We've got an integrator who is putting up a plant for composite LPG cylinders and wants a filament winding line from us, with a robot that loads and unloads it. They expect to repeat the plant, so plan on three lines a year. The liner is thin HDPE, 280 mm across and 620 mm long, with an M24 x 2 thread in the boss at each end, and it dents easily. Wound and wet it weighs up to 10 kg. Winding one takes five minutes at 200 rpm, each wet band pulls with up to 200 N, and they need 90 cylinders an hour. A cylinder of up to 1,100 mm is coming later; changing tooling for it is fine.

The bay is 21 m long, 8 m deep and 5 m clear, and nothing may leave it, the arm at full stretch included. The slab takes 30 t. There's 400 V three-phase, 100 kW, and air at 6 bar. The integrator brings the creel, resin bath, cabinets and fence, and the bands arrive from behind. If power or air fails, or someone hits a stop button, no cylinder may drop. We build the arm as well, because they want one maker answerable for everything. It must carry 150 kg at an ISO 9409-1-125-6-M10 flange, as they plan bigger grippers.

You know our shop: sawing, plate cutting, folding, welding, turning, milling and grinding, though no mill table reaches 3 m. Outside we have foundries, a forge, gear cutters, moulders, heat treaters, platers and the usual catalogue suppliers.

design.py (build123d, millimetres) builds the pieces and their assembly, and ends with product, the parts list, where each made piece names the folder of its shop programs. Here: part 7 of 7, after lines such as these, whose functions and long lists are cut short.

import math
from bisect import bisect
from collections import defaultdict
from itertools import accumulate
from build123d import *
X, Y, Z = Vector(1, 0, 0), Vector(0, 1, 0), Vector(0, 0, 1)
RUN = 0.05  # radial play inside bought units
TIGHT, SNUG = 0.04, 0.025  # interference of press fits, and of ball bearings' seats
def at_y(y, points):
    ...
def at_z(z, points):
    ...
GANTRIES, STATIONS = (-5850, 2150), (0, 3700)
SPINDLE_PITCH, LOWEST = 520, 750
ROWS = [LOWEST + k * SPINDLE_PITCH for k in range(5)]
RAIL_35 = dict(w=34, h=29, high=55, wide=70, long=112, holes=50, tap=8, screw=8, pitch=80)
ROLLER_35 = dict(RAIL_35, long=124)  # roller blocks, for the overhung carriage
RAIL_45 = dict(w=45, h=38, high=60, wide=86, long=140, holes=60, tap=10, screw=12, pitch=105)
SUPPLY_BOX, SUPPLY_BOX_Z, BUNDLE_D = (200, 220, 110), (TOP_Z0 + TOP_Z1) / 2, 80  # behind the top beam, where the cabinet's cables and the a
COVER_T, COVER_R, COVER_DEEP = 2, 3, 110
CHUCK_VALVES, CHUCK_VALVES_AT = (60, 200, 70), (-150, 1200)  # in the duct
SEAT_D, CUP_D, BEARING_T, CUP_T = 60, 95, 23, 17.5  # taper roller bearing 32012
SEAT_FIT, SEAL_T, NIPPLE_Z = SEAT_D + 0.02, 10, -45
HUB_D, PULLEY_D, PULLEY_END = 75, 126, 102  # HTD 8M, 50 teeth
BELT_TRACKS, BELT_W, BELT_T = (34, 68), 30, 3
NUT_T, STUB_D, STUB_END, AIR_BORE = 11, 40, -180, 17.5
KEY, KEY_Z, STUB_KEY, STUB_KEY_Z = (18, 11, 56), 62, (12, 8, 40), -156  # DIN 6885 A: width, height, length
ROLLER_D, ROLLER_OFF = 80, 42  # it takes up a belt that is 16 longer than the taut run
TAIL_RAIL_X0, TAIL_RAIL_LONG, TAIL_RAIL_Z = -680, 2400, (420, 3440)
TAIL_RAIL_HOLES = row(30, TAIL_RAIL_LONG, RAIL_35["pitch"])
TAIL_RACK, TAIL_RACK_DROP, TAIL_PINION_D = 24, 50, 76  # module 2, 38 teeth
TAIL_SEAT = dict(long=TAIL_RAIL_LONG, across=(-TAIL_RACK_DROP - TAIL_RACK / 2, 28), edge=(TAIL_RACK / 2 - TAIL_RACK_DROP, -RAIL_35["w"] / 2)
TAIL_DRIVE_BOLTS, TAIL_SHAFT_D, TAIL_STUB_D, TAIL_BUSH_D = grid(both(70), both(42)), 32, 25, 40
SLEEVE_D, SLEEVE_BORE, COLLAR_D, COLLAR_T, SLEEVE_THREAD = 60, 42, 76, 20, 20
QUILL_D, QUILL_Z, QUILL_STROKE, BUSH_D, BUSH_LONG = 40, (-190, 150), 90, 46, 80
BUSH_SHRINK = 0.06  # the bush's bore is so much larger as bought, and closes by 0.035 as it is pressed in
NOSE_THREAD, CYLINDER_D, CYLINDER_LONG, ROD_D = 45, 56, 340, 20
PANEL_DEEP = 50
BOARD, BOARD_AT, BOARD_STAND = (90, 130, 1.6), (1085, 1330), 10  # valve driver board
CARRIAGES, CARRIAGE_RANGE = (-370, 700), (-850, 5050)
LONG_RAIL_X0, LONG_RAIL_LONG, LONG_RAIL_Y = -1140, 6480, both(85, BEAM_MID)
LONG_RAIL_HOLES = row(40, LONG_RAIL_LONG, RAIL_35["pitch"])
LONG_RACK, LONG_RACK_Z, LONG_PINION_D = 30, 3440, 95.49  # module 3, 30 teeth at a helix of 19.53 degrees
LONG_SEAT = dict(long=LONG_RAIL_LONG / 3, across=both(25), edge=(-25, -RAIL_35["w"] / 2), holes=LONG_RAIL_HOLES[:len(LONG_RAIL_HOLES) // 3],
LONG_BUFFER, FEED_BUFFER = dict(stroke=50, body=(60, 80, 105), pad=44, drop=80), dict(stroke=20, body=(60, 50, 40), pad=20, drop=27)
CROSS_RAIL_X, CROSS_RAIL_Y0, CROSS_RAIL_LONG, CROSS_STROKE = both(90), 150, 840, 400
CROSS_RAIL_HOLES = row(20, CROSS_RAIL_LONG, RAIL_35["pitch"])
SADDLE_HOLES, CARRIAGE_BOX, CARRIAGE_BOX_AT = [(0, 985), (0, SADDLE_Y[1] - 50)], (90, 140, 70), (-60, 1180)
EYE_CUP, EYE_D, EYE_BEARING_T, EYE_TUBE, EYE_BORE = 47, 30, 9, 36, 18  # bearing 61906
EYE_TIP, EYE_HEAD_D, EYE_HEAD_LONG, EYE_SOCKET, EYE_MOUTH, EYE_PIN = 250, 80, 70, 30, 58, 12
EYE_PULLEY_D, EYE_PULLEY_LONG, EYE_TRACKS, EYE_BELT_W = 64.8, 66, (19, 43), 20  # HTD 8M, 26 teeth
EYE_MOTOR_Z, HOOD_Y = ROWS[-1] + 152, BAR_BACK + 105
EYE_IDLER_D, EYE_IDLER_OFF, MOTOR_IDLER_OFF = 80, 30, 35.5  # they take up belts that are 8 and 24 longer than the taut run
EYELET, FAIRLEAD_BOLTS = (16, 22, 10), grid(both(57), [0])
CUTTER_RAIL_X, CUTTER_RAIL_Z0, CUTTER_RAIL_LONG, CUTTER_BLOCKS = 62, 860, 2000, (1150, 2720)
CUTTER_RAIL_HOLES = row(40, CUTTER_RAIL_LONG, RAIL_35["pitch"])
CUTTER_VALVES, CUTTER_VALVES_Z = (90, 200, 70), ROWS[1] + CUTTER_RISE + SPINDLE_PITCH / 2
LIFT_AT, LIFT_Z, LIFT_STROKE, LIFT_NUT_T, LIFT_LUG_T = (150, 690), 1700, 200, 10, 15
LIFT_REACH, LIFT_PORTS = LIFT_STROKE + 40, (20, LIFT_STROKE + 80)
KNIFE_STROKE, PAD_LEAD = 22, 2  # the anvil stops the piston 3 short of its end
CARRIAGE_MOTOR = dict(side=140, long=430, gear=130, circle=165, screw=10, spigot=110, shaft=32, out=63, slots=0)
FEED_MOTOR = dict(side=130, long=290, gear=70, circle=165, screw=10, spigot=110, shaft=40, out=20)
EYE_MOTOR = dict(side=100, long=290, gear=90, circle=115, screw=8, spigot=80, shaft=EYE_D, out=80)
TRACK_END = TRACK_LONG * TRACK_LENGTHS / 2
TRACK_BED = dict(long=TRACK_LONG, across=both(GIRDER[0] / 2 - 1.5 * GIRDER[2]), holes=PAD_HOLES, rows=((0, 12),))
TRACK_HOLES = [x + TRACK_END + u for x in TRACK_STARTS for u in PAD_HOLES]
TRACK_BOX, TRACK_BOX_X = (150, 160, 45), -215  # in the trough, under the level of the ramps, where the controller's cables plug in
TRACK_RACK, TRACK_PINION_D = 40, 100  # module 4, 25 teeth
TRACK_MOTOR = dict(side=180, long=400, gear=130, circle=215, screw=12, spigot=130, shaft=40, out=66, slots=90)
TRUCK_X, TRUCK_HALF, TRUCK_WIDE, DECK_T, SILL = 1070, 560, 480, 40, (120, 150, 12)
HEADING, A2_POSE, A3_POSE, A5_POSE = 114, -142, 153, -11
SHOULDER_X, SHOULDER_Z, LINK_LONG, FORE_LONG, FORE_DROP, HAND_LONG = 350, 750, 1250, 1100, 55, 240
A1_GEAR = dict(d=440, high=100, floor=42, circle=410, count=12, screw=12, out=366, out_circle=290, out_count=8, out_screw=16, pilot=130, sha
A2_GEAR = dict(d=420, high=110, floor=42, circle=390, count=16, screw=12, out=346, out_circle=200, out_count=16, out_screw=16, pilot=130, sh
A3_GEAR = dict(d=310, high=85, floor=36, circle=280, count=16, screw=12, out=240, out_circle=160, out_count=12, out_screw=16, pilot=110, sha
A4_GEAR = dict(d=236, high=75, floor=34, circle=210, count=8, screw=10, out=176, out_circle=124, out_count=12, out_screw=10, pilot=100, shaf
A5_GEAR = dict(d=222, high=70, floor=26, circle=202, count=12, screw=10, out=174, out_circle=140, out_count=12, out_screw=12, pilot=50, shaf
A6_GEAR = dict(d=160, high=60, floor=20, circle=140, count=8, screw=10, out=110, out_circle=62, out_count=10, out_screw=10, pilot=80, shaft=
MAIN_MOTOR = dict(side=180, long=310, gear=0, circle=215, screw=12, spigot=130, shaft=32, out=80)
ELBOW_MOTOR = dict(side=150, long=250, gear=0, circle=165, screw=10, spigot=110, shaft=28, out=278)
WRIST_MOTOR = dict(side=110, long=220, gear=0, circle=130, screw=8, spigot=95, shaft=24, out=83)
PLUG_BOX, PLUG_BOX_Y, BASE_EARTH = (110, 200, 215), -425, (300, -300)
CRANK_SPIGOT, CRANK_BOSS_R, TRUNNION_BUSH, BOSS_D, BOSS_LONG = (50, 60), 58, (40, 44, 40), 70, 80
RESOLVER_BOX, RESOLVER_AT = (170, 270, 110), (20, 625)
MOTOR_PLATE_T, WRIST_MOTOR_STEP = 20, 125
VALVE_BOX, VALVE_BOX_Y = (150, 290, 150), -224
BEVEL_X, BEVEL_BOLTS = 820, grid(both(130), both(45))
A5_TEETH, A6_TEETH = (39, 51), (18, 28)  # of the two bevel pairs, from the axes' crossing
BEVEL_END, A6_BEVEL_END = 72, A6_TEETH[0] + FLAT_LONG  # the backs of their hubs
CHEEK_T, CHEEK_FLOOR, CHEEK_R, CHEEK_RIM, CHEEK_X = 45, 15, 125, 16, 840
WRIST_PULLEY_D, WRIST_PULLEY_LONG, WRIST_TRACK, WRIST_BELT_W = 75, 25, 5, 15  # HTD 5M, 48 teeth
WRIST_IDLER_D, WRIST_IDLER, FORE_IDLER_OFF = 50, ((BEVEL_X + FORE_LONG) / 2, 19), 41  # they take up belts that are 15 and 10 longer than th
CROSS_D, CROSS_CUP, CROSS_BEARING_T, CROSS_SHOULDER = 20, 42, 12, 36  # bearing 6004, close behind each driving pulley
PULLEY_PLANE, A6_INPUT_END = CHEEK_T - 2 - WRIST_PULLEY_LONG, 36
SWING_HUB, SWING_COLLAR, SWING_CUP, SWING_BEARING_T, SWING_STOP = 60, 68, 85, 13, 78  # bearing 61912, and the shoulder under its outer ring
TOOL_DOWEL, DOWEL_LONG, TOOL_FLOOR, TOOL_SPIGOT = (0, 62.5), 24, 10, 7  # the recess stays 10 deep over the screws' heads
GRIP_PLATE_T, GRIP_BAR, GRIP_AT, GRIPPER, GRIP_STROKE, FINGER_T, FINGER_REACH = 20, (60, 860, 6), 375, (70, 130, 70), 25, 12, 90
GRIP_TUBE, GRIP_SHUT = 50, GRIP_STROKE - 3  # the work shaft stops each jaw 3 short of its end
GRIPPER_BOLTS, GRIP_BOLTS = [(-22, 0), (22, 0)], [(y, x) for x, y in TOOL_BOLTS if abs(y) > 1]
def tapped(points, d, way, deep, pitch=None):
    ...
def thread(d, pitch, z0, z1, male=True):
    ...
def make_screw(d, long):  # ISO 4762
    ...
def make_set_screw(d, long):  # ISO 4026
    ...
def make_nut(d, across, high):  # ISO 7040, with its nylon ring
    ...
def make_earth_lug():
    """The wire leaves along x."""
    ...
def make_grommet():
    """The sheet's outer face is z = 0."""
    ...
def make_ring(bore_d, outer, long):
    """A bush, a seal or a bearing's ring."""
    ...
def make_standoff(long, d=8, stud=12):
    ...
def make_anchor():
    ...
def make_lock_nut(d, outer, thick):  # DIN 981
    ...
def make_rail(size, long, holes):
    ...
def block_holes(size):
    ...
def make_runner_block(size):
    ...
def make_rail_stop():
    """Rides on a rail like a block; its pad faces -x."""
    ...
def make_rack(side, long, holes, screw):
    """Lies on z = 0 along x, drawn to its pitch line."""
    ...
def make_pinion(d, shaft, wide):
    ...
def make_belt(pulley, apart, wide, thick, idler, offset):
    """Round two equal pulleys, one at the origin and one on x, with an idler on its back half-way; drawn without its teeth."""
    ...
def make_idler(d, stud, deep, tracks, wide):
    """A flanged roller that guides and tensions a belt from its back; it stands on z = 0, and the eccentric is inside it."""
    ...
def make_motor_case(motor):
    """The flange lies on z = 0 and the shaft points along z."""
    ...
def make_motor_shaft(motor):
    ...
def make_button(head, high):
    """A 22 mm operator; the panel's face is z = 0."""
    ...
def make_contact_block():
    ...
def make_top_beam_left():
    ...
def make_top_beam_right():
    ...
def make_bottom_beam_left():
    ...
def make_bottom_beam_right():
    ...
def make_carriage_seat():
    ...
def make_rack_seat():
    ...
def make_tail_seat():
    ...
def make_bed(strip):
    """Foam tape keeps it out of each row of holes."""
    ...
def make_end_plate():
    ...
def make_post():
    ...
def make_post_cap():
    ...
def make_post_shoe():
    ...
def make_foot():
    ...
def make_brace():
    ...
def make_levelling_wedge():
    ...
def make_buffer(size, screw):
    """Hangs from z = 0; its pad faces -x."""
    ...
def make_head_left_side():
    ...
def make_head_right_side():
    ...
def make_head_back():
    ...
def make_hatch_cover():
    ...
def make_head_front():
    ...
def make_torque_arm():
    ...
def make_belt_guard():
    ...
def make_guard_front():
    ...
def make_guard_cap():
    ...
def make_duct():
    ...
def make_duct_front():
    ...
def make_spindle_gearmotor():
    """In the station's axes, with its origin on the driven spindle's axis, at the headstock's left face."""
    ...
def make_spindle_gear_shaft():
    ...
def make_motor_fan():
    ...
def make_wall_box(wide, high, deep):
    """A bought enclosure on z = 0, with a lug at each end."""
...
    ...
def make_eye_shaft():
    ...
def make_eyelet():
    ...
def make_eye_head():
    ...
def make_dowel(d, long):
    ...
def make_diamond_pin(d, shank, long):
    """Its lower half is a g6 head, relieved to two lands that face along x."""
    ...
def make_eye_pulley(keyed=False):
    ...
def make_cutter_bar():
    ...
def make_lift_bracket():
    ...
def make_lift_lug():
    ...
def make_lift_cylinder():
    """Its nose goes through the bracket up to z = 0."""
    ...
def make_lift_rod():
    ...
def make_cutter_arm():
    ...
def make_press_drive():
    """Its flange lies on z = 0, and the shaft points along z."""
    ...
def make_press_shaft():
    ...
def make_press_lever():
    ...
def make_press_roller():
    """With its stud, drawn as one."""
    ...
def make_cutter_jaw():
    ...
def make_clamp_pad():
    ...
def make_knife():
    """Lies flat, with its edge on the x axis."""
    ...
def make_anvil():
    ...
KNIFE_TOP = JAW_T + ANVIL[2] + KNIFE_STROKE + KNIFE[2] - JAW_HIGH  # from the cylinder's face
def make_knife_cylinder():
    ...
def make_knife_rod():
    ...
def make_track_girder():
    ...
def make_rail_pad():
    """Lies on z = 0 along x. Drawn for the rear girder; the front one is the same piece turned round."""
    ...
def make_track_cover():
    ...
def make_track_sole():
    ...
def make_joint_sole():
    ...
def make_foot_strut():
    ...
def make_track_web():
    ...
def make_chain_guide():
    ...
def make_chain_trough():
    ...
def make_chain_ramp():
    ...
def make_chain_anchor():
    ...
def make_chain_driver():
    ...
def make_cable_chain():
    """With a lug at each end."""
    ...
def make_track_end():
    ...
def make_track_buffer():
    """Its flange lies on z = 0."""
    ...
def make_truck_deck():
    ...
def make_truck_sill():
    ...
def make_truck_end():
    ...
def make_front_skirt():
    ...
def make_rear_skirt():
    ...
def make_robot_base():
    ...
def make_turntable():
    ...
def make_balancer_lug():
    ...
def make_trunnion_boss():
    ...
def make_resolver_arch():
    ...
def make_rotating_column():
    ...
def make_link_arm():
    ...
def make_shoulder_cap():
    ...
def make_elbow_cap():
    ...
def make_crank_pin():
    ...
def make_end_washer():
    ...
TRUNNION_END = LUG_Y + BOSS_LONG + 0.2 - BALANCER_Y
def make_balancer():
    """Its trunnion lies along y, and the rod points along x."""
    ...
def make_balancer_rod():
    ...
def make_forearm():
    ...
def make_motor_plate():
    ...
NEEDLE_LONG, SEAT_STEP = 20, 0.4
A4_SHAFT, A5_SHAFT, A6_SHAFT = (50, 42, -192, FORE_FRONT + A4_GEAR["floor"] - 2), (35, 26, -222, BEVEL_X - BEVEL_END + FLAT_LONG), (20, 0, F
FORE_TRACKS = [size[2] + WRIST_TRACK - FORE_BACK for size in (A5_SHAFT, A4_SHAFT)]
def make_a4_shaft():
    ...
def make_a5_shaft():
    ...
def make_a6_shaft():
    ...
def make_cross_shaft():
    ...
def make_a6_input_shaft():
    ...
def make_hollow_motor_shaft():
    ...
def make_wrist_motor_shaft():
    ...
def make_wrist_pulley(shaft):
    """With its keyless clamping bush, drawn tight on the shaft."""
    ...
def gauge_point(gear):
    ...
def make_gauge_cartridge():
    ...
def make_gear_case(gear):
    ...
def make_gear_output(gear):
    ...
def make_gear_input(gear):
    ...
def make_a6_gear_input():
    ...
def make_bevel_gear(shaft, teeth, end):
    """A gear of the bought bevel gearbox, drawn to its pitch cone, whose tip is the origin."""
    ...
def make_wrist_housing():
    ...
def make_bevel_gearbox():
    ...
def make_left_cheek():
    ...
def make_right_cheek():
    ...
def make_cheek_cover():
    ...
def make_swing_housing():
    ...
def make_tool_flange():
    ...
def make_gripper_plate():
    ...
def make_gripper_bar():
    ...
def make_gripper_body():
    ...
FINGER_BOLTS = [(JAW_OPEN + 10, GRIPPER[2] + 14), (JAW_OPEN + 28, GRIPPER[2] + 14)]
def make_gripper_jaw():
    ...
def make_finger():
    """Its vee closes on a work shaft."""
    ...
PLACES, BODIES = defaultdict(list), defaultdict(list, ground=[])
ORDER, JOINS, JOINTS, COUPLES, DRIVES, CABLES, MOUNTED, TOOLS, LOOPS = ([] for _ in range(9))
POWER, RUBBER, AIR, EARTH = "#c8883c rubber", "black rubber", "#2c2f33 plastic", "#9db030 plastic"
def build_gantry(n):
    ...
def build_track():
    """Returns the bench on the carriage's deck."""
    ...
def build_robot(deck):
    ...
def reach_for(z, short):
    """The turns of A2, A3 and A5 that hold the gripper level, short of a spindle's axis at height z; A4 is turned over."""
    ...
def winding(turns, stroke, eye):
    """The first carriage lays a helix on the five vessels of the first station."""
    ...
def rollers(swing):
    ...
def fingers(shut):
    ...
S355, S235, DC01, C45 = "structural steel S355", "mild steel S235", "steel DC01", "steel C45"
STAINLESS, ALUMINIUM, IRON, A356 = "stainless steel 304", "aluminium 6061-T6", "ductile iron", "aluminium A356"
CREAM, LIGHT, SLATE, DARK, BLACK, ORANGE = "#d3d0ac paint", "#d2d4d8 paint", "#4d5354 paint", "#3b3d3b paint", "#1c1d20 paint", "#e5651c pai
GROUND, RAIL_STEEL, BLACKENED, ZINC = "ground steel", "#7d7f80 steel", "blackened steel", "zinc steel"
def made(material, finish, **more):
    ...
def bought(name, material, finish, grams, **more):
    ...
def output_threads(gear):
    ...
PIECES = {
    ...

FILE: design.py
    "Feed chain end": bought("cable chain 50 x 40, bend radius 90, 1.2 m, with end brackets", "PA6-GF30", "#26282a plastic", 50),
    "Carriage box": bought("fieldbus input and output box 24 V", "aluminium", "#55585c paint", 900),
    "Eye bearing outer": bought("sealed ball bearing 61906-2RS, 30 x 47 x 9", "bearing steel", GROUND, 28),
    "Eye bearing inner": bought("sealed ball bearing 61906-2RS, 30 x 47 x 9", "bearing steel", GROUND, 21),
    "Guide pin": bought("hardened and polished pin 12 f7 x 76", "stainless steel 420", "chrome", 67),
    "Eyelet": bought("polished alumina eyelet 16 x 22 x 10", "ceramic", "#e8e2d4 plastic", 6.5),
    "Fairlead": bought("four-roller fairlead for fibre bands, chromed rollers 24 on ball bearings", "aluminium", "anodised aluminium", 950, threads=tapped(at_z(0, FAIRLEAD_BOLTS), 8, Z, 18)),
    "Eye pulley": bought("timing pulley HTD 8M, 26 teeth, two 20 mm tracks, bore 30", "aluminium", "anodised aluminium", 420, threads=tapped([(0, 23, 9)], 6, -Y, 8)),
    "Eye motor pulley": bought("timing pulley HTD 8M, 26 teeth, two 20 mm tracks, bore 30 with keyway", "steel", BLACKENED, 1200, threads=tapped([(0, 23, 9)], 6, -Y, 8)),
    "Eye belt": bought("high-torque timing belt 1256-8M-20", "rubber", RUBBER, 130, flexible=True),
    "Eye motor belt": bought("high-torque timing belt 536-8M-20", "rubber", RUBBER, 55, flexible=True),
    "Eye idler": bought("flanged belt idler 80, two 21 mm tracks, with ball bearings, on an eccentric M12 stud", "aluminium", "anodised aluminium", 950, threads=thread(12, 1.75, -12, 0)),
    "Lift cylinder": bought("round air cylinder 50 x 200, nose M45 x 1.5, 1178 N at 6 bar, with check valves and reed switches 24 V", "aluminium", "#3a3c3e aluminium", 1500, threads=thread(NOSE_THREAD, 1.5, -2 * LIFT_NUT_T, 0)),
    "Lift rod": bought("round air cylinder 50 x 200, nose M45 x 1.5, 1178 N at 6 bar, with check valves and reed switches 24 V", "steel", "chrome", 800, threads=thread(16, 2, -LIFT_REACH - 38, -LIFT_REACH)),
    "Cylinder nut": bought("lock nut KM 9, M45 x 1.5", "steel", BLACKENED, 120, threads=thread(NOSE_THREAD, 1.5, 0, LIFT_NUT_T, False)),
    "Cutter valves": bought("valve box, seven 5/2 solenoid valves 24 V 2 W with silencers and two inputs, on the fieldbus", "aluminium", "#3a3c3e aluminium", 1900),
    "Clamp pad": bought("rubber strip 20 x 6, 50 long, NBR 60 Shore A", "rubber NBR", RUBBER, 8),
    "Nut M8": {"bought": "ISO7040 M8"},
    "Nut M16": {"bought": "ISO7040 M16"},
    "Knife cylinder": bought("compact air cylinder 40 x 25, guided rod M8, 754 N at 6 bar", "aluminium", "#3a3c3e aluminium", 420),
    "Knife rod": bought("compact air cylinder 40 x 25, guided rod M8, 754 N at 6 bar", "steel", "chrome", 80, threads=thread(8, 1.25, KNIFE_TOP - 11, KNIFE_TOP)),
    "Press drive": bought("semi-rotary air actuator, 90 degrees, 5 N m at 6 bar, with long shaft", "aluminium", "#3a3c3e aluminium", 380),
    "Press shaft": bought("semi-rotary air actuator, 90 degrees, 5 N m at 6 bar, with long shaft", "steel", GROUND, 115),
    "Press roller": bought("polyurethane pressure roller 32 x 56 with needle bearings, on an M8 stud", "steel", "#b98a3a plastic", 130, threads=thread(8, 1.25, -10, 0)),
    "Track girder": made(S355, DARK),
    "Track end": made(S355, DARK),
    "Track sole": made(S235, BLACK),
    "Joint sole": made(S235, BLACK),
    "Track web": made(S235, BLACK),
    "Foot strut": made(S235, BLACK),
    "Chain guide": made(S235, BLACK),
    "Chain anchor": made(S235, BLACK),
    "Rail pad": made(S235, LIGHT),
    "Track cover": made("aluminium 5052-H32", "bright aluminium"),
    "Chain trough": made(S235, "#b4b6b8 paint"),
    "Chain ramp": made(S235, "#b4b6b8 paint"),
    "Truck deck": made(S355, ORANGE),
    "Truck sill": made(S355, ORANGE),
    "Truck end": made(S355, ORANGE),
    "Front skirt": made(S355, ORANGE),
    "Rear skirt": made(S355, ORANGE),
    "Turntable": made(S355, ORANGE),
    "Balancer lug": made(S355, ORANGE),
    "Resolver arch": made(S355, ORANGE),
    "Chain driver": made(S235, ORANGE),
    "Robot base": made(IRON, BLACK),
    "Rotating column": made(IRON, ORANGE),
    "Link arm": made(IRON, ORANGE),
    "Forearm": made(A356, ORANGE),
    "Wrist housing": made(A356, ORANGE),
    "Swing housing": made(ALUMINIUM, ORANGE),
    "Left cheek": made(ALUMINIUM, ORANGE),
    "Right cheek": made(ALUMINIUM, ORANGE),
    "Cheek cover": made(ALUMINIUM, ORANGE),
    "Shoulder cap": made(ALUMINIUM, ORANGE),
    "Elbow cap": made(ALUMINIUM, ORANGE),
    "Motor plate": made(ALUMINIUM, BLACK),
    "A4 shaft": made(C45, GROUND),
    "A5 shaft": made(C45, GROUND),
    "A6 shaft": made(C45, GROUND),
    "Cross shaft": made(C45, GROUND),
    "A6 input shaft": made(C45, GROUND),
    "Crank pin": made("alloy steel 42CrMo4", GROUND),
    "End washer": made(S235, ZINC),
    "Tool flange": made(C45, BLACKENED),
    "Gripper plate": made(ALUMINIUM, "bright aluminium"),
    "Gripper bar": made(ALUMINIUM, "bright aluminium"),
    "Finger": made(STAINLESS, "stainless steel"),
    "Track rail": bought("linear guide size 45, rail 13510 long in butted lengths, two runner blocks of 77.6 kN", "bearing steel", GROUND, 140000),
    "Track block": bought("linear guide size 45, rail 13510 long in butted lengths, two runner blocks of 77.6 kN", "bearing steel", GROUND, 2700, threads=tapped(block_holes(RAIL_45), 10, -Z, 16)),
    "Track bed": bought("steel-filled epoxy levelling compound, a bed of 1930 x 110 x 3", "epoxy", "#55585c plastic", 1130),
    "Track rack": bought("rack and pinion set, module 4, 25 teeth, 13510 long in butted lengths", "steel", GROUND, 150000),
    "Track pinion": bought("rack and pinion set, module 4, 25 teeth, 13510 long in butted lengths", "steel", BLACKENED, 1800),
    "Track buffer": bought("hydraulic buffer 3730 J, stroke 100, front flange, with overtravel switch 24 V", "steel", BLACK, 5300),
    "Cable chain": bought("cable chain 190 x 90, bend radius 220, 8.5 m, with end brackets", "PA6-GF30", "#26282a plastic", 38000),
    "Track motor": bought("servo gearmotor 400 V 10 kW, 32 N m, planetary 10:1, slotted flange, brake, absolute encoder", "aluminium", BLACK, 52000),
    "Track motor shaft": bought("servo gearmotor 400 V 10 kW, 32 N m, planetary 10:1, slotted flange, brake, absolute encoder", "steel", GROUND, 1400),
    "Main motor": bought("AC servo motor 400 V 13.2 kW, 42 N m at 3000 rpm, 4500 rpm at most, brake, resolver", "aluminium", BLACK, 27000),
    "Main motor shaft": bought("AC servo motor 400 V 13.2 kW, 42 N m at 3000 rpm, 4500 rpm at most, brake, resolver", "steel", GROUND, 1000),
    "Elbow motor": bought("AC servo motor 400 V 9.1 kW, 29 N m at 3000 rpm, 4500 rpm at most, brake, resolver", "aluminium", BLACK, 19000),
    "Elbow motor shaft": bought("AC servo motor 400 V 9.1 kW, 29 N m at 3000 rpm, 4500 rpm at most, brake, resolver", "steel", GROUND, 1650),
    "Wrist motor": bought("AC servo motor 400 V 2.8 kW, 9 N m, brake, resolver", "aluminium", "#3a3c40 paint", 9000),
    "Wrist motor shaft": bought("AC servo motor 400 V 2.8 kW, 9 N m, brake, resolver", "steel", GROUND, 580),
    "Hollow motor shaft": bought("AC servo motor 400 V 2.8 kW, 9 N m, brake, resolver", "steel", GROUND, 200),
    "A1 gear case": bought("hollow cycloidal reducer 185:1, 7000 N m, with main bearings and seals", "cast iron", BLACK, 48000, threads=tapped([gauge_point(A1_GEAR)], 8, -X, 5)),
    "A1 gear output": bought("hollow cycloidal reducer 185:1, 7000 N m, with main bearings and seals", "steel", BLACKENED, 40000, threads=output_threads(A1_GEAR)),
    "A1 gear input": bought("hollow cycloidal reducer 185:1, 7000 N m, with main bearings and seals", "steel", GROUND, 450),
    "A2 gear case": bought("cycloidal reducer 295:1, 10000 N m, with main bearings and seals", "cast iron", ORANGE, 46000, threads=tapped([gauge_point(A2_GEAR)], 8, -X, 5)),
    "A2 gear output": bought("cycloidal reducer 295:1, 10000 N m, with main bearings and seals", "steel", BLACKENED, 44000, threads=output_threads(A2_GEAR)),
    "A2 gear input": bought("cycloidal reducer 295:1, 10000 N m, with main bearings and seals", "steel", GROUND, 450),
    "A3 gear case": bought("cycloidal reducer 210:1, 5000 N m, with main bearings and seals", "cast iron", ORANGE, 19000, threads=tapped([gauge_point(A3_GEAR)], 8, -X, 5)),
    "A3 gear output": bought("cycloidal reducer 210:1, 5000 N m, with main bearings and seals", "steel", BLACKENED, 15000, threads=output_threads(A3_GEAR)),
    "A3 gear input": bought("cycloidal reducer 210:1, 5000 N m, with main bearings and seals", "steel", GROUND, 450),
    "A4 gear case": bought("hollow cycloidal reducer 160:1, 1300 N m, with main bearings and seals", "cast iron", ORANGE, 9500, threads=tapped([gauge_point(A4_GEAR)], 8, -X, 5)),
    "A4 gear output": bought("hollow cycloidal reducer 160:1, 1300 N m, with main bearings and seals", "steel", BLACKENED, 6500, threads=output_threads(A4_GEAR)),
    "A4 gear input": bought("hollow cycloidal reducer 160:1, 1300 N m, with main bearings and seals", "steel", GROUND, 450),
    "A5 gear case": bought("cycloidal reducer 160:1, 1200 N m, with main bearings and seals", "cast iron", ORANGE, 6300, threads=tapped([gauge_point(A5_GEAR)], 8, -X, 5)),
    "A5 gear output": bought("cycloidal reducer 160:1, 1200 N m, with main bearings and seals", "steel", BLACKENED, 7300, threads=output_threads(A5_GEAR)),
    "A5 gear input": bought("cycloidal reducer 160:1, 1200 N m, with main bearings and seals", "steel", GROUND, 300),
    "A6 gear case": bought("right-angle cycloidal reducer 100:1, 700 N m, with main bearings and seals", "cast iron", ORANGE, 6500, threads=tapped([gauge_point(A6_GEAR)], 8, -X, 5)),
    "A6 gear output": bought("right-angle cycloidal reducer 100:1, 700 N m, with main bearings and seals", "steel", BLACKENED, 3800, threads=output_threads(A6_GEAR)),
    "A6 gear input": bought("right-angle cycloidal reducer 100:1, 700 N m, with main bearings and seals", "steel", GROUND, 60),
    "Gauge cartridge": bought("mastering gauge cartridge M8 with sprung pin and cap", "steel", BLACKENED, 14, threads=thread(8, 1.25, -4.5, 0)),
    "Bevel gearbox": bought("twin spiral bevel gearbox 1:1 with concentric inputs, 40 N m", "aluminium", ORANGE, 5600),
    "A5 bevel pinion": bought("twin spiral bevel gearbox 1:1 with concentric inputs, 40 N m", "steel", GROUND, 1700),
    "A6 bevel pinion": bought("twin spiral bevel gearbox 1:1 with concentric inputs, 40 N m", "steel", GROUND, 280),
    "A5 bevel wheel": bought("twin spiral bevel gearbox 1:1 with concentric inputs, 40 N m", "steel", GROUND, 1900),
    "A6 bevel wheel": bought("twin spiral bevel gearbox 1:1 with concentric inputs, 40 N m", "steel", GROUND, 850),
    "Motor pulley": bought("timing pulley HTD 5M, 48 teeth, 15 mm belt, keyless bush 24", "aluminium", "anodised aluminium", 260),
    "A4 pulley": bought("timing pulley HTD 5M, 48 teeth, 15 mm belt, keyless bush 50", "aluminium", "anodised aluminium", 260),
    "A5 pulley": bought("timing pulley HTD 5M, 48 teeth, 15 mm belt, keyless bush 35", "aluminium", "anodised aluminium", 260),
    "Wrist pulley": bought("timing pulley HTD 5M, 48 teeth, 15 mm belt, keyless bush 20", "aluminium", "anodised aluminium", 260),
    "Forearm belt": bought("timing belt HTD 500-5M-15", "rubber", RUBBER, 28, flexible=True),
    "Wrist belt": bought("timing belt HTD 815-5M-15", "rubber", RUBBER, 45, flexible=True),
    "Forearm idler": bought("flanged belt idler 50, two 16 mm tracks, with ball bearings, on an eccentric M10 stud", "aluminium", "anodised aluminium", 400, threads=thread(10, 1.5, -18, 0)),
    "Wrist idler": bought("flanged belt idler 50 x 16 with ball bearings, on an eccentric M10 stud", "steel", GROUND, 290, threads=thread(10, 1.5, -14, 0)),
    "Inner needle bearing": bought("drawn cup needle bearing HK 2020, 20 x 26 x 20", "bearing steel", GROUND, 24),
    "Outer needle bearing": bought("drawn cup needle bearing HK 3520, 35 x 42 x 20", "bearing steel", GROUND, 47),
    "Swing bearing outer": bought("sealed ball bearing 61912-2RS, 60 x 85 x 13", "bearing steel", GROUND, 110),
    "Swing bearing inner": bought("sealed ball bearing 61912-2RS, 60 x 85 x 13", "bearing steel", GROUND, 90),
    "Cross bearing outer": bought("sealed ball bearing 6004-2RS, 20 x 42 x 12", "bearing steel", GROUND, 40),
    "Cross bearing inner": bought("sealed ball bearing 6004-2RS, 20 x 42 x 12", "bearing steel", GROUND, 29),
    "Balancer": bought("hydropneumatic balancing cylinder, 14 kN, stroke 260, with diaphragm accumulator", "steel", BLACK, 42000, threads=tapped([(0, TRUNNION_END, 0)], 12, -Y, 26)),
    "Balancer rod": bought("hydropneumatic balancing cylinder, 14 kN, stroke 260, with diaphragm accumulator", "steel", "chrome", 6500),
    "Plug box": bought("robot connector box with motor plugs 400 V 63 A and data plug", "aluminium", "#55585c paint", 4500),
    "Track box": bought("connector box with motor plugs 400 V 63 A, data and air plugs", "aluminium", "#55585c paint", 2200),
    "Resolver box": bought("junction box with resolver converter 24 V and motor terminals", "aluminium", ORANGE, 3800),
    "Valve box": bought("valve and terminal box 24 V, two 5/2 solenoid valves", "aluminium", BLACK, 5200),
    "Gripper body": bought("parallel gripper, air cylinder with two jaws, 600 N at 6 bar, stroke 2 x 25, with closing springs and check valves", "aluminium", "anodised aluminium", 1700, threads=tapped([(0, u, 0) for u, _ in GRIPPER_BOLTS], 8, Z, 20)),
    "Gripper jaw": bought("parallel gripper, air cylinder with two jaws, 600 N at 6 bar, stroke 2 x 25, with closing springs and check valves", "steel", BLACKENED, 280, threads=tapped(at_y(FINGER_T / 2, FINGER_BOLTS), 6, Y, 14)),
    "Trunnion boss": made(S355, ORANGE),
    "Trunnion bush": bought("wrapped bush 40 x 44 x 40, steel with PTFE", "steel", "bronze", 80),
    "Swing dowel": bought("hardened dowel pin 12 m6 x 24 with a diamond head g6", "steel", GROUND, 18),
    "Tool dowel": bought("hardened dowel pin 10 p6 x 24 with a diamond head g6", "steel", GROUND, 12),
    "Dowel 6x24": bought("hardened dowel pin 6 m6 x 24", "steel", GROUND, 5),
    "Dowel 8x24": bought("hardened dowel pin 8 m6 x 24", "steel", GROUND, 9),
    "Dowel 10x32": bought("hardened dowel pin 10 m6 x 32", "steel", GROUND, 19),
    "Dowel 16x50": bought("hardened dowel pin 16 m6 x 50", "steel", GROUND, 78),
}
for name, piece in PIECES.items():
    if "bought" not in piece:
        piece["folder"] = name.lower().replace(" ", "_")


if __name__ == "__main__":
    for gantry in range(len(GANTRIES)):
        build_gantry(gantry)
    build_robot(build_track())

    def copies(name, piece):
        return [place * piece for place in PLACES[name]]

    assembly = Compound(children=[
        *copies("Top beam left", make_top_beam_left()),  # Top beam left
        *copies("Top beam right", make_top_beam_right()),  # Top beam right
        *copies("Bottom beam left", make_bottom_beam_left()),  # Bottom beam left
        *copies("Bottom beam right", make_bottom_beam_right()),  # Bottom beam right
        *copies("End plate", make_end_plate()),  # End plate
        *copies("Post", make_post()),  # Post
        *copies("Post cap", make_post_cap()),  # Post cap
        *copies("Post shoe", make_post_shoe()),  # Post shoe
        *copies("Foot", make_foot()),  # Foot
        *copies("Brace", make_brace()),  # Brace
        *copies("Chain gutter", make_chain_gutter()),  # Chain gutter
        *copies("Carriage seat", make_carriage_seat()),  # Carriage seat
        *copies("Rack seat", make_rack_seat()),  # Rack seat
        *copies("Tail seat", make_tail_seat()),  # Tail seat
        *copies("Head left side", make_head_left_side()),  # Head left side
        *copies("Head right side", make_head_right_side()),  # Head right side
        *copies("Head back", make_head_back()),  # Head back
        *copies("Head front", make_head_front()),  # Head front
        *copies("Hatch cover", make_hatch_cover()),  # Hatch cover
        *copies("Torque arm", make_torque_arm()),  # Torque arm
        *copies("Tail column", make_tail_column()),  # Tail column
        *copies("Foot bracket", make_foot_bracket()),  # Foot bracket
        *copies("Tail cap", make_tail_cap()),  # Tail cap
        *copies("Cable mast", make_cable_mast()),  # Cable mast
        *copies("Cable boom", make_cable_boom()),  # Cable boom
        *copies("Belt guard", make_belt_guard()),  # Belt guard
        *copies("Guard front", make_guard_front()),  # Guard front
        *copies("Guard cap", make_guard_cap()),  # Guard cap
        *copies("Duct", make_duct()),  # Duct
        *copies("Duct front", make_duct_front()),  # Duct front
        *copies("Button panel", make_button_panel()),  # Button panel
        *copies("Tail duct", make_tail_duct()),  # Tail duct
        *copies("Station box", make_station_box()),  # Station box
        *copies("Box door", make_box_door()),  # Box door
        *copies("Drip tray", make_drip_tray()),  # Drip tray
        *copies("Tray end", make_tray_end()),  # Tray end
        *copies("Tray hanger", make_tray_hanger()),  # Tray hanger
        *copies("Saddle", make_saddle()),  # Saddle
        *copies("Saddle rib", make_saddle_rib()),  # Saddle rib
        *copies("Saddle beam", make_saddle_beam()),  # Saddle beam
        *copies("Tow arm", make_tow_arm()),  # Tow arm
        *copies("Chain post", make_chain_post()),  # Chain post
        *copies("Pinion bracket", make_pinion_bracket()),  # Pinion bracket
        *copies("Feed hanger", make_feed_hanger()),  # Feed hanger
        *copies("Cross slide", make_cross_slide()),  # Cross slide
        *copies("Feed dog", make_feed_dog()),  # Feed dog
        *copies("Eye bar", make_eye_bar()),  # Eye bar
        *copies("Eye hood", make_eye_hood()),  # Eye hood
        *copies("Cutter bar", make_cutter_bar()),  # Cutter bar
        *copies("Lift bracket", make_lift_bracket()),  # Lift bracket
        *copies("Lift lug", make_lift_lug()),  # Lift lug
        *copies("Cutter arm", make_cutter_arm()),  # Cutter arm
        *copies("Cutter jaw", make_cutter_jaw()),  # Cutter jaw
        *copies("Press lever", make_press_lever()),  # Press lever
        *copies("Spindle", make_spindle()),  # Spindle
        *copies("Spindle housing", make_spindle_housing()),  # Spindle housing
        *copies("Seal sleeve", make_seal_sleeve()),  # Seal sleeve
        *copies("Drive shaft", make_drive_shaft()),  # Drive shaft
        *copies("Tail shaft", make_tail_shaft()),  # Tail shaft
        *copies("Quill sleeve", make_quill_sleeve()),  # Quill sleeve
        *copies("Quill", make_quill()),  # Quill
        *copies("Eye housing", make_eye_housing()),  # Eye housing
        *copies("Eye shaft", make_eye_shaft()),  # Eye shaft
        *copies("Eye head", make_eye_head()),  # Eye head
        *copies("Knife", make_knife()),  # Knife
        *copies("Anvil", make_anvil()),  # Anvil
        *copies("Valve board", make_valve_board()),  # Valve board
        *copies("Anchor", make_anchor()),  # Anchor
        *copies("Levelling wedge", make_levelling_wedge()),  # Levelling wedge
        *copies("Carriage bed", make_bed(LONG_SEAT)),  # Carriage bed
        *copies("Tail bed", make_bed(TAIL_SEAT)),  # Tail bed
        *copies("Buffer", make_buffer(LONG_BUFFER, 10)),  # Buffer
        *copies("Feed buffer", make_buffer(FEED_BUFFER, 8)),  # Feed buffer
        *copies("Spindle gearmotor", make_spindle_gearmotor()),  # Spindle gearmotor
        *copies("Spindle gear shaft", make_spindle_gear_shaft()),  # Spindle gear shaft
        *copies("Motor fan", make_motor_fan()),  # Motor fan
        *copies("Main switch", make_main_switch()),  # Main switch
        *copies("Supply box", make_wall_box(*SUPPLY_BOX)),  # Supply box
        *copies("Terminal strip", make_terminal_strip()),  # Terminal strip
        *copies("Terminal box", make_wall_box(110, 400, 250)),  # Terminal box
        *copies("Bearing cup", make_bearing_cup()),  # Bearing cup
        *copies("Bearing cone", make_bearing_cone()),  # Bearing cone
        *copies("Shaft seal", make_ring(HUB_D, CUP_D + TIGHT, SEAL_T)),  # Shaft seal
        *copies("Grease nipple", make_grease_nipple()),  # Grease nipple
        *copies("Pulley key", make_key(KEY)),  # Pulley key
        *copies("Coupling key", make_key(STUB_KEY)),  # Coupling key
        *copies("Spindle pulley", make_spindle_pulley()),  # Spindle pulley
        *copies("Spindle belt", make_belt(PULLEY_D, SPINDLE_PITCH, BELT_W, BELT_T, ROLLER_D, ROLLER_OFF)),  # Spindle belt
        *copies("Tension roller", make_idler(ROLLER_D, 16, 22, BELT_TRACKS, BELT_W)),  # Tension roller
        *copies("Lock nut", make_lock_nut(SEAT_D, 80, NUT_T)),  # Lock nut
        *copies("Rotary union", make_rotary_union()),  # Rotary union
        *copies("Long rotary union", make_rotary_union(UNION_PIPE)),  # Long rotary union
        *copies("Nose seal", make_o_ring()),  # Nose seal
        *copies("Chuck valves", make_wall_box(*CHUCK_VALVES)),  # Chuck valves
        *copies("Earth lug", make_earth_lug()),  # Earth lug
        *copies("Grommet", make_grommet()),  # Grommet
        *copies("Drive coupling", make_drive_coupling()),  # Drive coupling
        *copies("Chuck", make_chuck()),  # Chuck
        *copies("Liner", make_liner()),  # Liner
        *copies("Inflation valve", make_inflation_valve()),  # Inflation valve
        *copies("Long standoff", make_standoff(COVER_DEEP - COVER_T)),  # Long standoff
        *copies("Short standoff", make_standoff(PANEL_DEEP - COVER_T)),  # Short standoff
        *copies("Door pillar", make_pillar(BOX_ROOM, 8)),  # Door pillar
        *copies("Board pillar", make_pillar(BOARD_STAND, 3)),  # Board pillar
        *copies("Stop button", make_button(60, 42)),  # Stop button
        *copies("Start button", make_button(44, 24)),  # Start button
        *copies("Quill button", make_button(30, 16)),  # Quill button
        *copies("Contact block", make_contact_block()),  # Contact block
        *copies("Quill lamp", make_quill_lamp()),  # Quill lamp
        *copies("Tailstock rail", make_rail(RAIL_35, TAIL_RAIL_LONG, TAIL_RAIL_HOLES)),  # Tailstock rail
        *copies("Tailstock block", make_runner_block(RAIL_35)),  # Tailstock block
        *copies("Rail stop", make_rail_stop()),  # Rail stop
        *copies("Carriage rail", make_rail(ROLLER_35, LONG_RAIL_LONG, LONG_RAIL_HOLES)),  # Carriage rail
        *copies("Carriage block", make_runner_block(ROLLER_35)),  # Carriage block
        *copies("Cross rail", make_rail(RAIL_35, CROSS_RAIL_LONG, CROSS_RAIL_HOLES)),  # Cross rail
        *copies("Cross block", make_runner_block(RAIL_35)),  # Cross block
        *copies("Cutter rail", make_rail(RAIL_35, CUTTER_RAIL_LONG, CUTTER_RAIL_HOLES)),  # Cutter rail
        *copies("Cutter block", make_runner_block(RAIL_35)),  # Cutter block
        *copies("Tailstock rack", make_rack(TAIL_RACK, TAIL_RAIL_LONG, TAIL_RAIL_HOLES, 6)),  # Tailstock rack
        *copies("Tailstock pinion", make_pinion(TAIL_PINION_D, TAIL_STUB_D, 22)),  # Tailstock pinion
        *copies("Carriage rack", make_rack(LONG_RACK, LONG_RAIL_LONG, LONG_RAIL_HOLES, 8)),  # Carriage rack
        *copies("Carriage pinion", make_pinion(LONG_PINION_D, CARRIAGE_MOTOR["shaft"], 28)),  # Carriage pinion
        *copies("Tail gearmotor", make_tail_gearmotor()),  # Tail gearmotor
        *copies("Tail gear shaft", make_tail_gear_shaft(TAIL_SHAFT_END)),  # Tail gear shaft
        *copies("Foot gear shaft", make_tail_gear_shaft(FOOT_SHAFT_END)),  # Foot gear shaft
        *copies("Pinion bush", make_ring(TAIL_SHAFT_D + 2 * RUN, TAIL_BUSH_D + 1.5 * TIGHT, 25)),  # Pinion bush
        *copies("Quill bush", make_ring(QUILL_D + BUSH_SHRINK, BUSH_D + TIGHT, BUSH_LONG)),  # Quill bush
        *copies("Quill cylinder", make_quill_cylinder()),  # Quill cylinder
        *copies("Quill rod", make_quill_rod()),  # Quill rod
        *copies("Centre body", make_centre_body()),  # Centre body
        *copies("Centre point", make_centre_point()),  # Centre point
        *copies("Valve terminal", make_valve_terminal()),  # Valve terminal
        *copies("Carriage motor", make_motor_case(CARRIAGE_MOTOR)),  # Carriage motor
        *copies("Carriage motor shaft", make_motor_shaft(CARRIAGE_MOTOR)),  # Carriage motor shaft
        *copies("Feed motor", make_motor_case(FEED_MOTOR)),  # Feed motor
        *copies("Feed motor shaft", make_feed_motor_shaft()),  # Feed motor shaft
        *copies("Eye motor", make_motor_case(EYE_MOTOR)),  # Eye motor
        *copies("Eye motor shaft", make_motor_shaft(EYE_MOTOR)),  # Eye motor shaft
        *copies("Ball screw", make_ball_screw()),  # Ball screw
        *copies("Ball nut", make_ball_nut()),  # Ball nut
        *copies("Left carriage chain", make_carriage_chain(CARRIAGES[0])),  # Left carriage chain
        *copies("Right carriage chain", make_carriage_chain(CARRIAGES[1])),  # Right carriage chain
        *copies("Carriage chain end", make_carriage_chain_end()),  # Carriage chain end
        *copies("Feed chain", make_feed_chain()),  # Feed chain
        *copies("Feed chain end", make_feed_chain_end()),  # Feed chain end
        *copies("Carriage box", make_wall_box(*CARRIAGE_BOX)),  # Carriage box
        *copies("Eye bearing outer", make_ring(38.5 + RUN, EYE_CUP, EYE_BEARING_T)),  # Eye bearing outer
        *copies("Eye bearing inner", make_ring(EYE_D, 38.5 - RUN, EYE_BEARING_T)),  # Eye bearing inner

        *copies("Guide pin", make_dowel(EYE_PIN - 0.03, EYE_HEAD_D - 4)),  # Guide pin
        *copies("Eyelet", make_eyelet()),  # Eyelet
        *copies("Fairlead", make_fairlead()),  # Fairlead
        *copies("Eye pulley", make_eye_pulley()),  # Eye pulley
        *copies("Eye motor pulley", make_eye_pulley(keyed=True)),  # Eye motor pulley
        *copies("Eye belt", make_belt(EYE_PULLEY_D, SPINDLE_PITCH, EYE_BELT_W, BELT_T, EYE_IDLER_D, EYE_IDLER_OFF)),  # Eye belt
        *copies("Eye motor belt", make_belt(EYE_PULLEY_D, EYE_MOTOR_Z - ROWS[-1], EYE_BELT_W, BELT_T, EYE_IDLER_D, MOTOR_IDLER_OFF)),  # Eye motor belt
        *copies("Eye idler", make_idler(EYE_IDLER_D, 12, 12, [SLEEVE_THREAD + z for z in EYE_TRACKS], EYE_BELT_W)),  # Eye idler
        *copies("Lift cylinder", make_lift_cylinder()),  # Lift cylinder
        *copies("Lift rod", make_lift_rod()),  # Lift rod
        *copies("Cylinder nut", make_lock_nut(NOSE_THREAD, 65, LIFT_NUT_T)),  # Cylinder nut
        *copies("Cutter valves", make_wall_box(*CUTTER_VALVES)),  # Cutter valves
        *copies("Clamp pad", make_clamp_pad()),  # Clamp pad
        *copies("Nut M8", make_nut(8, 13, 6.8)),  # Nut M8
        *copies("Nut M16", make_nut(16, 24, 14.8)),  # Nut M16
        *copies("Knife cylinder", make_knife_cylinder()),  # Knife cylinder
        *copies("Knife rod", make_knife_rod()),  # Knife rod
        *copies("Press drive", make_press_drive()),  # Press drive
        *copies("Press shaft", make_press_shaft()),  # Press shaft
        *copies("Press roller", make_press_roller()),  # Press roller
        *copies("Track girder", make_track_girder()),  # Track girder
        *copies("Track end", make_track_end()),  # Track end
        *copies("Track sole", make_track_sole()),  # Track sole
        *copies("Joint sole", make_joint_sole()),  # Joint sole
        *copies("Track web", make_track_web()),  # Track web
        *copies("Foot strut", make_foot_strut()),  # Foot strut
        *copies("Chain guide", make_chain_guide()),  # Chain guide
        *copies("Chain anchor", make_chain_anchor()),  # Chain anchor
        *copies("Rail pad", make_rail_pad()),  # Rail pad
        *copies("Track cover", make_track_cover()),  # Track cover
        *copies("Chain trough", make_chain_trough()),  # Chain trough
        *copies("Chain ramp", make_chain_ramp()),  # Chain ramp
        *copies("Truck deck", make_truck_deck()),  # Truck deck
        *copies("Truck sill", make_truck_sill()),  # Truck sill
        *copies("Truck end", make_truck_end()),  # Truck end
        *copies("Front skirt", make_front_skirt()),  # Front skirt
        *copies("Rear skirt", make_rear_skirt()),  # Rear skirt
        *copies("Turntable", make_turntable()),  # Turntable
        *copies("Balancer lug", make_balancer_lug()),  # Balancer lug
        *copies("Resolver arch", make_resolver_arch()),  # Resolver arch
        *copies("Chain driver", make_chain_driver()),  # Chain driver
        *copies("Robot base", make_robot_base()),  # Robot base
        *copies("Rotating column", make_rotating_column()),  # Rotating column
        *copies("Link arm", make_link_arm()),  # Link arm
        *copies("Forearm", make_forearm()),  # Forearm
        *copies("Wrist housing", make_wrist_housing()),  # Wrist housing
        *copies("Swing housing", make_swing_housing()),  # Swing housing
        *copies("Left cheek", make_left_cheek()),  # Left cheek
        *copies("Right cheek", make_right_cheek()),  # Right cheek
        *copies("Cheek cover", make_cheek_cover()),  # Cheek cover
        *copies("Shoulder cap", make_shoulder_cap()),  # Shoulder cap
        *copies("Elbow cap", make_elbow_cap()),  # Elbow cap
        *copies("Motor plate", make_motor_plate()),  # Motor plate
        *copies("A4 shaft", make_a4_shaft()),  # A4 shaft
        *copies("A5 shaft", make_a5_shaft()),  # A5 shaft
        *copies("A6 shaft", make_a6_shaft()),  # A6 shaft
        *copies("Cross shaft", make_cross_shaft()),  # Cross shaft
        *copies("A6 input shaft", make_a6_input_shaft()),  # A6 input shaft
        *copies("Crank pin", make_crank_pin()),  # Crank pin
        *copies("End washer", make_end_washer()),  # End washer
        *copies("Tool flange", make_tool_flange()),  # Tool flange
        *copies("Gripper plate", make_gripper_plate()),  # Gripper plate
        *copies("Gripper bar", make_gripper_bar()),  # Gripper bar
        *copies("Finger", make_finger()),  # Finger
        *copies("Track rail", make_rail(RAIL_45, 2 * TRACK_END, TRACK_HOLES)),  # Track rail
        *copies("Track block", make_runner_block(RAIL_45)),  # Track block
        *copies("Track bed", make_bed(TRACK_BED)),  # Track bed
        *copies("Track rack", make_rack(TRACK_RACK, 2 * TRACK_END, TRACK_HOLES, 10)),  # Track rack
        *copies("Track pinion", make_pinion(TRACK_PINION_D, TRACK_MOTOR["shaft"], 36)),  # Track pinion
        *copies("Track buffer", make_track_buffer()),  # Track buffer
        *copies("Cable chain", make_cable_chain()),  # Cable chain
        *copies("Track motor", make_motor_case(TRACK_MOTOR)),  # Track motor
        *copies("Track motor shaft", make_motor_shaft(TRACK_MOTOR)),  # Track motor shaft
        *copies("Main motor", make_motor_case(MAIN_MOTOR)),  # Main motor
        *copies("Main motor shaft", make_motor_shaft(MAIN_MOTOR)),  # Main motor shaft
        *copies("Elbow motor", make_motor_case(ELBOW_MOTOR)),  # Elbow motor
        *copies("Elbow motor shaft", make_motor_shaft(ELBOW_MOTOR)),  # Elbow motor shaft
        *copies("Wrist motor", make_motor_case(WRIST_MOTOR)),  # Wrist motor
        *copies("Wrist motor shaft", make_wrist_motor_shaft()),  # Wrist motor shaft
        *copies("Hollow motor shaft", make_hollow_motor_shaft()),  # Hollow motor shaft
        *copies("A1 gear case", make_gear_case(A1_GEAR)),  # A1 gear case
        *copies("A1 gear output", make_gear_output(A1_GEAR)),  # A1 gear output
        *copies("A1 gear input", make_gear_input(A1_GEAR)),  # A1 gear input
        *copies("A2 gear case", make_gear_case(A2_GEAR)),  # A2 gear case
        *copies("A2 gear output", make_gear_output(A2_GEAR)),  # A2 gear output
        *copies("A2 gear input", make_gear_input(A2_GEAR)),  # A2 gear input
        *copies("A3 gear case", make_gear_case(A3_GEAR)),  # A3 gear case
        *copies("A3 gear output", make_gear_output(A3_GEAR)),  # A3 gear output
        *copies("A3 gear input", make_gear_input(A3_GEAR)),  # A3 gear input
        *copies("A4 gear case", make_gear_case(A4_GEAR)),  # A4 gear case
        *copies("A4 gear output", make_gear_output(A4_GEAR)),  # A4 gear output
        *copies("A4 gear input", make_gear_input(A4_GEAR)),  # A4 gear input
        *copies("A5 gear case", make_gear_case(A5_GEAR)),  # A5 gear case
        *copies("A5 gear output", make_gear_output(A5_GEAR)),  # A5 gear output
        *copies("A5 gear input", make_gear_input(A5_GEAR)),  # A5 gear input
        *copies("A6 gear case", make_gear_case(A6_GEAR)),  # A6 gear case
        *copies("A6 gear output", make_gear_output(A6_GEAR)),  # A6 gear output
        *copies("A6 gear input", make_a6_gear_input()),  # A6 gear input
        *copies("Gauge cartridge", make_gauge_cartridge()),  # Gauge cartridge
        *copies("Bevel gearbox", make_bevel_gearbox()),  # Bevel gearbox
        *copies("A5 bevel pinion", make_bevel_gear(A5_SHAFT[0], A5_TEETH, BEVEL_END)),  # A5 bevel pinion
        *copies("A6 bevel pinion", make_bevel_gear(A6_SHAFT[0], A6_TEETH, A6_BEVEL_END)),  # A6 bevel pinion
        *copies("A5 bevel wheel", make_bevel_gear(CROSS_D, A5_TEETH, BEVEL_END)),  # A5 bevel wheel
        *copies("A6 bevel wheel", make_bevel_gear(CROSS_D, A6_TEETH, BEVEL_END)),  # A6 bevel wheel
        *copies("Motor pulley", make_wrist_pulley(WRIST_MOTOR["shaft"])),  # Motor pulley
        *copies("A4 pulley", make_wrist_pulley(A4_SHAFT[0])),  # A4 pulley
        *copies("A5 pulley", make_wrist_pulley(A5_SHAFT[0])),  # A5 pulley
        *copies("Wrist pulley", make_wrist_pulley(CROSS_D)),  # Wrist pulley
        *copies("Forearm belt", make_belt(WRIST_PULLEY_D, WRIST_MOTOR_STEP, WRIST_BELT_W, 2, WRIST_IDLER_D, FORE_IDLER_OFF)),  # Forearm belt
        *copies("Wrist belt", make_belt(WRIST_PULLEY_D, FORE_LONG - BEVEL_X, WRIST_BELT_W, 2, WRIST_IDLER_D, WRIST_IDLER[1])),  # Wrist belt
        *copies("Forearm idler", make_idler(WRIST_IDLER_D, 10, 18, FORE_TRACKS, WRIST_BELT_W)),  # Forearm idler
        *copies("Wrist idler", make_idler(WRIST_IDLER_D, 10, 14, [PULLEY_PLANE + WRIST_TRACK - CHEEK_FLOOR], WRIST_BELT_W)),  # Wrist idler
        *copies("Inner needle bearing", make_ring(A6_SHAFT[0] + RUN, A5_SHAFT[1], NEEDLE_LONG)),  # Inner needle bearing
        *copies("Outer needle bearing", make_ring(A5_SHAFT[0] + RUN, A4_SHAFT[1], NEEDLE_LONG)),  # Outer needle bearing
        *copies("Swing bearing outer", make_ring(72.5 + RUN, SWING_CUP, SWING_BEARING_T)),  # Swing bearing outer
        *copies("Swing bearing inner", make_ring(SWING_HUB, 72.5 - RUN, SWING_BEARING_T)),  # Swing bearing inner
        *copies("Cross bearing outer", make_ring(31 + RUN, CROSS_CUP, CROSS_BEARING_T)),  # Cross bearing outer
        *copies("Cross bearing inner", make_ring(CROSS_D - SNUG / 2, 31 - RUN, CROSS_BEARING_T)),  # Cross bearing inner
        *copies("Balancer", make_balancer()),  # Balancer
        *copies("Balancer rod", make_balancer_rod()),  # Balancer rod
        *copies("Plug box", make_wall_box(*PLUG_BOX)),  # Plug box
        *copies("Track box", make_wall_box(*TRACK_BOX)),  # Track box
        *copies("Resolver box", make_wall_box(*RESOLVER_BOX)),  # Resolver box
        *copies("Valve box", make_wall_box(*VALVE_BOX)),  # Valve box
        *copies("Gripper body", make_gripper_body()),  # Gripper body
        *copies("Gripper jaw", make_gripper_jaw()),  # Gripper jaw
        *copies("Trunnion boss", make_trunnion_boss()),  # Trunnion boss
        *copies("Trunnion bush", make_ring(TRUNNION_BUSH[0], TRUNNION_BUSH[1] + 1.5 * TIGHT, TRUNNION_BUSH[2])),  # Trunnion bush
        *copies("Swing dowel", make_diamond_pin(12, 12, DOWEL_LONG)),  # Swing dowel
        *copies("Tool dowel", make_diamond_pin(10, 10.02, DOWEL_LONG)),  # Tool dowel
        *copies("Dowel 6x24", make_dowel(6.02, DOWEL_LONG)),  # Dowel 6x24
        *copies("Dowel 8x24", make_dowel(8.02, DOWEL_LONG)),  # Dowel 8x24
        *copies("Dowel 10x32", make_dowel(10.02, 32)),  # Dowel 10x32
        *copies("Dowel 16x50", make_dowel(16.02, 50)),  # Dowel 16x50
        *copies("Screw M3x6", make_screw(3, 6)),  # Screw M3x6
        *copies("Screw M5x75", make_screw(5, 75)),  # Screw M5x75
        *copies("Screw M6x12", make_screw(6, 12)),  # Screw M6x12
        *copies("Screw M6x16", make_screw(6, 16)),  # Screw M6x16
        *copies("Screw M6x20", make_screw(6, 20)),  # Screw M6x20
        *copies("Screw M6x25", make_screw(6, 25)),  # Screw M6x25
        *copies("Screw M6x45", make_screw(6, 45)),  # Screw M6x45
        *copies("Screw M8x16", make_screw(8, 16)),  # Screw M8x16
        *copies("Screw M8x20", make_screw(8, 20)),  # Screw M8x20
        *copies("Screw M8x25", make_screw(8, 25)),  # Screw M8x25
        *copies("Screw M8x30", make_screw(8, 30)),  # Screw M8x30
        *copies("Screw M8x35", make_screw(8, 35)),  # Screw M8x35
        *copies("Screw M8x45", make_screw(8, 45)),  # Screw M8x45
        *copies("Screw M8x50", make_screw(8, 50)),  # Screw M8x50
        *copies("Screw M8x70", make_screw(8, 70)),  # Screw M8x70
        *copies("Screw M10x16", make_screw(10, 16)),  # Screw M10x16
        *copies("Screw M10x20", make_screw(10, 20)),  # Screw M10x20
        *copies("Screw M10x25", make_screw(10, 25)),  # Screw M10x25
        *copies("Screw M10x30", make_screw(10, 30)),  # Screw M10x30
        *copies("Screw M10x35", make_screw(10, 35)),  # Screw M10x35
        *copies("Screw M10x40", make_screw(10, 40)),  # Screw M10x40
        *copies("Screw M10x45", make_screw(10, 45)),  # Screw M10x45
        *copies("Screw M10x120", make_screw(10, 120)),  # Screw M10x120
        *copies("Screw M12x25", make_screw(12, 25)),  # Screw M12x25
        *copies("Screw M12x30", make_screw(12, 30)),  # Screw M12x30
        *copies("Screw M12x35", make_screw(12, 35)),  # Screw M12x35
        *copies("Screw M12x40", make_screw(12, 40)),  # Screw M12x40
        *copies("Screw M12x45", make_screw(12, 45)),  # Screw M12x45
        *copies("Screw M12x55", make_screw(12, 55)),  # Screw M12x55
        *copies("Screw M12x90", make_screw(12, 90)),  # Screw M12x90
        *copies("Screw M12x120", make_screw(12, 120)),  # Screw M12x120
        *copies("Screw M12x150", make_screw(12, 150)),  # Screw M12x150
        *copies("Screw M12x200", make_screw(12, 200)),  # Screw M12x200
        *copies("Screw M16x45", make_screw(16, 45)),  # Screw M16x45
        *copies("Screw M16x60", make_screw(16, 60)),  # Screw M16x60
        *copies("Screw M20x40", make_screw(20, 40)),  # Screw M20x40
        *copies("Screw M20x80", make_screw(20, 80)),  # Screw M20x80
        *copies("Set screw M6x8", make_set_screw(6, 8)),  # Set screw M6x8
        *copies("Set screw M8x10", make_set_screw(8, 10)),  # Set screw M8x10
        *copies("Set screw M16x50", make_set_screw(16, 50)),  # Set screw M16x50
    ])

    for name in PLACES:
        if name.startswith(("Screw M", "Set screw M")):
            PIECES[name] = {"bought": name.replace("Set screw", "ISO4026").replace("Screw", "ISO4762")}

    square = {"track": GANTRIES[1] - TRUCK_X, "A1": 90 - HEADING, "A4": 180, "A6": -90}
    before, holding = ({**square, **reach_for(ROWS[3], short)} for short in (350, 0))
    SHOW = [{"move": {**winding(1, 0, 0), "cross feed 1": 290, **rollers(80), **before}, "seconds": 1.8},
            {"move": {**winding(4, -300, -30), **rollers(0), **holding, "tailstock 4": 200}, "seconds": 0.9},
            {"move": {**winding(6, 300, 30), **holding, **fingers(GRIP_SHUT), "quill 3d": QUILL_STROKE}, "seconds": 0.8},
            {"move": {**winding(8, -300, -30), **holding, **fingers(0), "quill 3d": 0, "tailstock 4": 0}, "seconds": 0.8},
            {"move": {**winding(10, 300, 0), **before, "cross feed 1": 0}, "seconds": 0.8},
            {"move": {"cutter lift 1": LIFT_STROKE, **dict.fromkeys(before, 0)}, "seconds": 1.3},
            {"move": {f"knife 1{letter}": KNIFE_STROKE for letter in "abcde"}, "seconds": 0.3}]

    product = {
        "name": "Filament winding line with handling robot",
        "yearly": 3,
        "pieces": PIECES,
        "bodies": dict(BODIES),
        "joins": JOINS,
        "joints": JOINTS,
        "couples": COUPLES,
        "drives": DRIVES,
        "loops": LOOPS,
        "tools": TOOLS,
        # Supply, from cabinets behind the line that are left out with the creel, the resin bath and the safety fence; contactors, fuses and the air's filter and dump valve are in them:
        #   400 V 3~, fused 63 A, to each gantry's servo modules, and fused 63 A to the robot's controller; 24 V, fused 20 A, for brakes, valves, lamps and sensors; air at 6 bar.
        # A gantry's lockable main switch drops its two supply contactors. Gantries, tail columns, track and robot base have earth screws of their own, with 16 mm2.
        # Each servo motor has one hybrid cable of its own from the supply box, with power, earth, brake and encoder or resolver:
        #   spindle motors, 11 kW, module 25 A, 50 A peak, and their fans, on a breaker of 1 A: the orange loop from the top beam;
        #   carriage 4 kW, 10 A, and cross feed 1.5 kW, 4 A: the chain behind the top beam; eyes 1 kW, 3 A: on through the cross feed's chain;
        #   tailstock, two of 0.37 kW, 1.5 A: through boom, mast and station box, and on inside the column;
        #   track 10 kW, 25 A; A1 and A2 13.2 kW, 30 A, 64 A peak; A3 9.1 kW, 21 A; A4 to A6 2.8 kW, 8 A: track box, chain, plug box, loom through A1, resolver box, hose, valve box.
        # Air runs from the supply box to the chuck valves and on through unions and spindles to the chucks; to each valve terminal and its quills; and to the cutter valves,
        # lift, knives and press rollers. The robot's air runs in its loom and hose to the valve box and the grippers.
        # The quills' five valves, 24 V 2 W, are switched by the valve board in each station box, from the fieldbus outputs; reed switches, lamps and buttons go to
        # the terminal strip's inputs and outputs; the cutter valves and the cross feed's switches go to the carriage box.
        # The lift's two reed switches go to the inputs of the cutter valves.
        # Stop buttons and overtravel switches open a two-channel loop (stop category 1): the modules brake every axis, then the torque goes off and the brakes close;
        # the valves lose their 24 V and the dump valve opens. Chucks and grippers stay shut on their springs, and check valves hold quills and lift.
        "cables": CABLES,
        "order": ORDER,
        # Each of these pairs is set true and screwed together, and its two dowel holes are reamed through both pieces.
        "tolerances": {"together": [["Truck deck", "Robot base"], ["Turntable", "Rotating column"], ["Forearm", "Motor plate"], ["Wrist housing", "Left cheek"], ["Wrist housing", "Right cheek"]]},
        "stands": False,
        "mounted": MOUNTED,
        "spec": {"grams": 25000000, "volts": 400, "watts": 100000},
        "show": SHOW,
    }
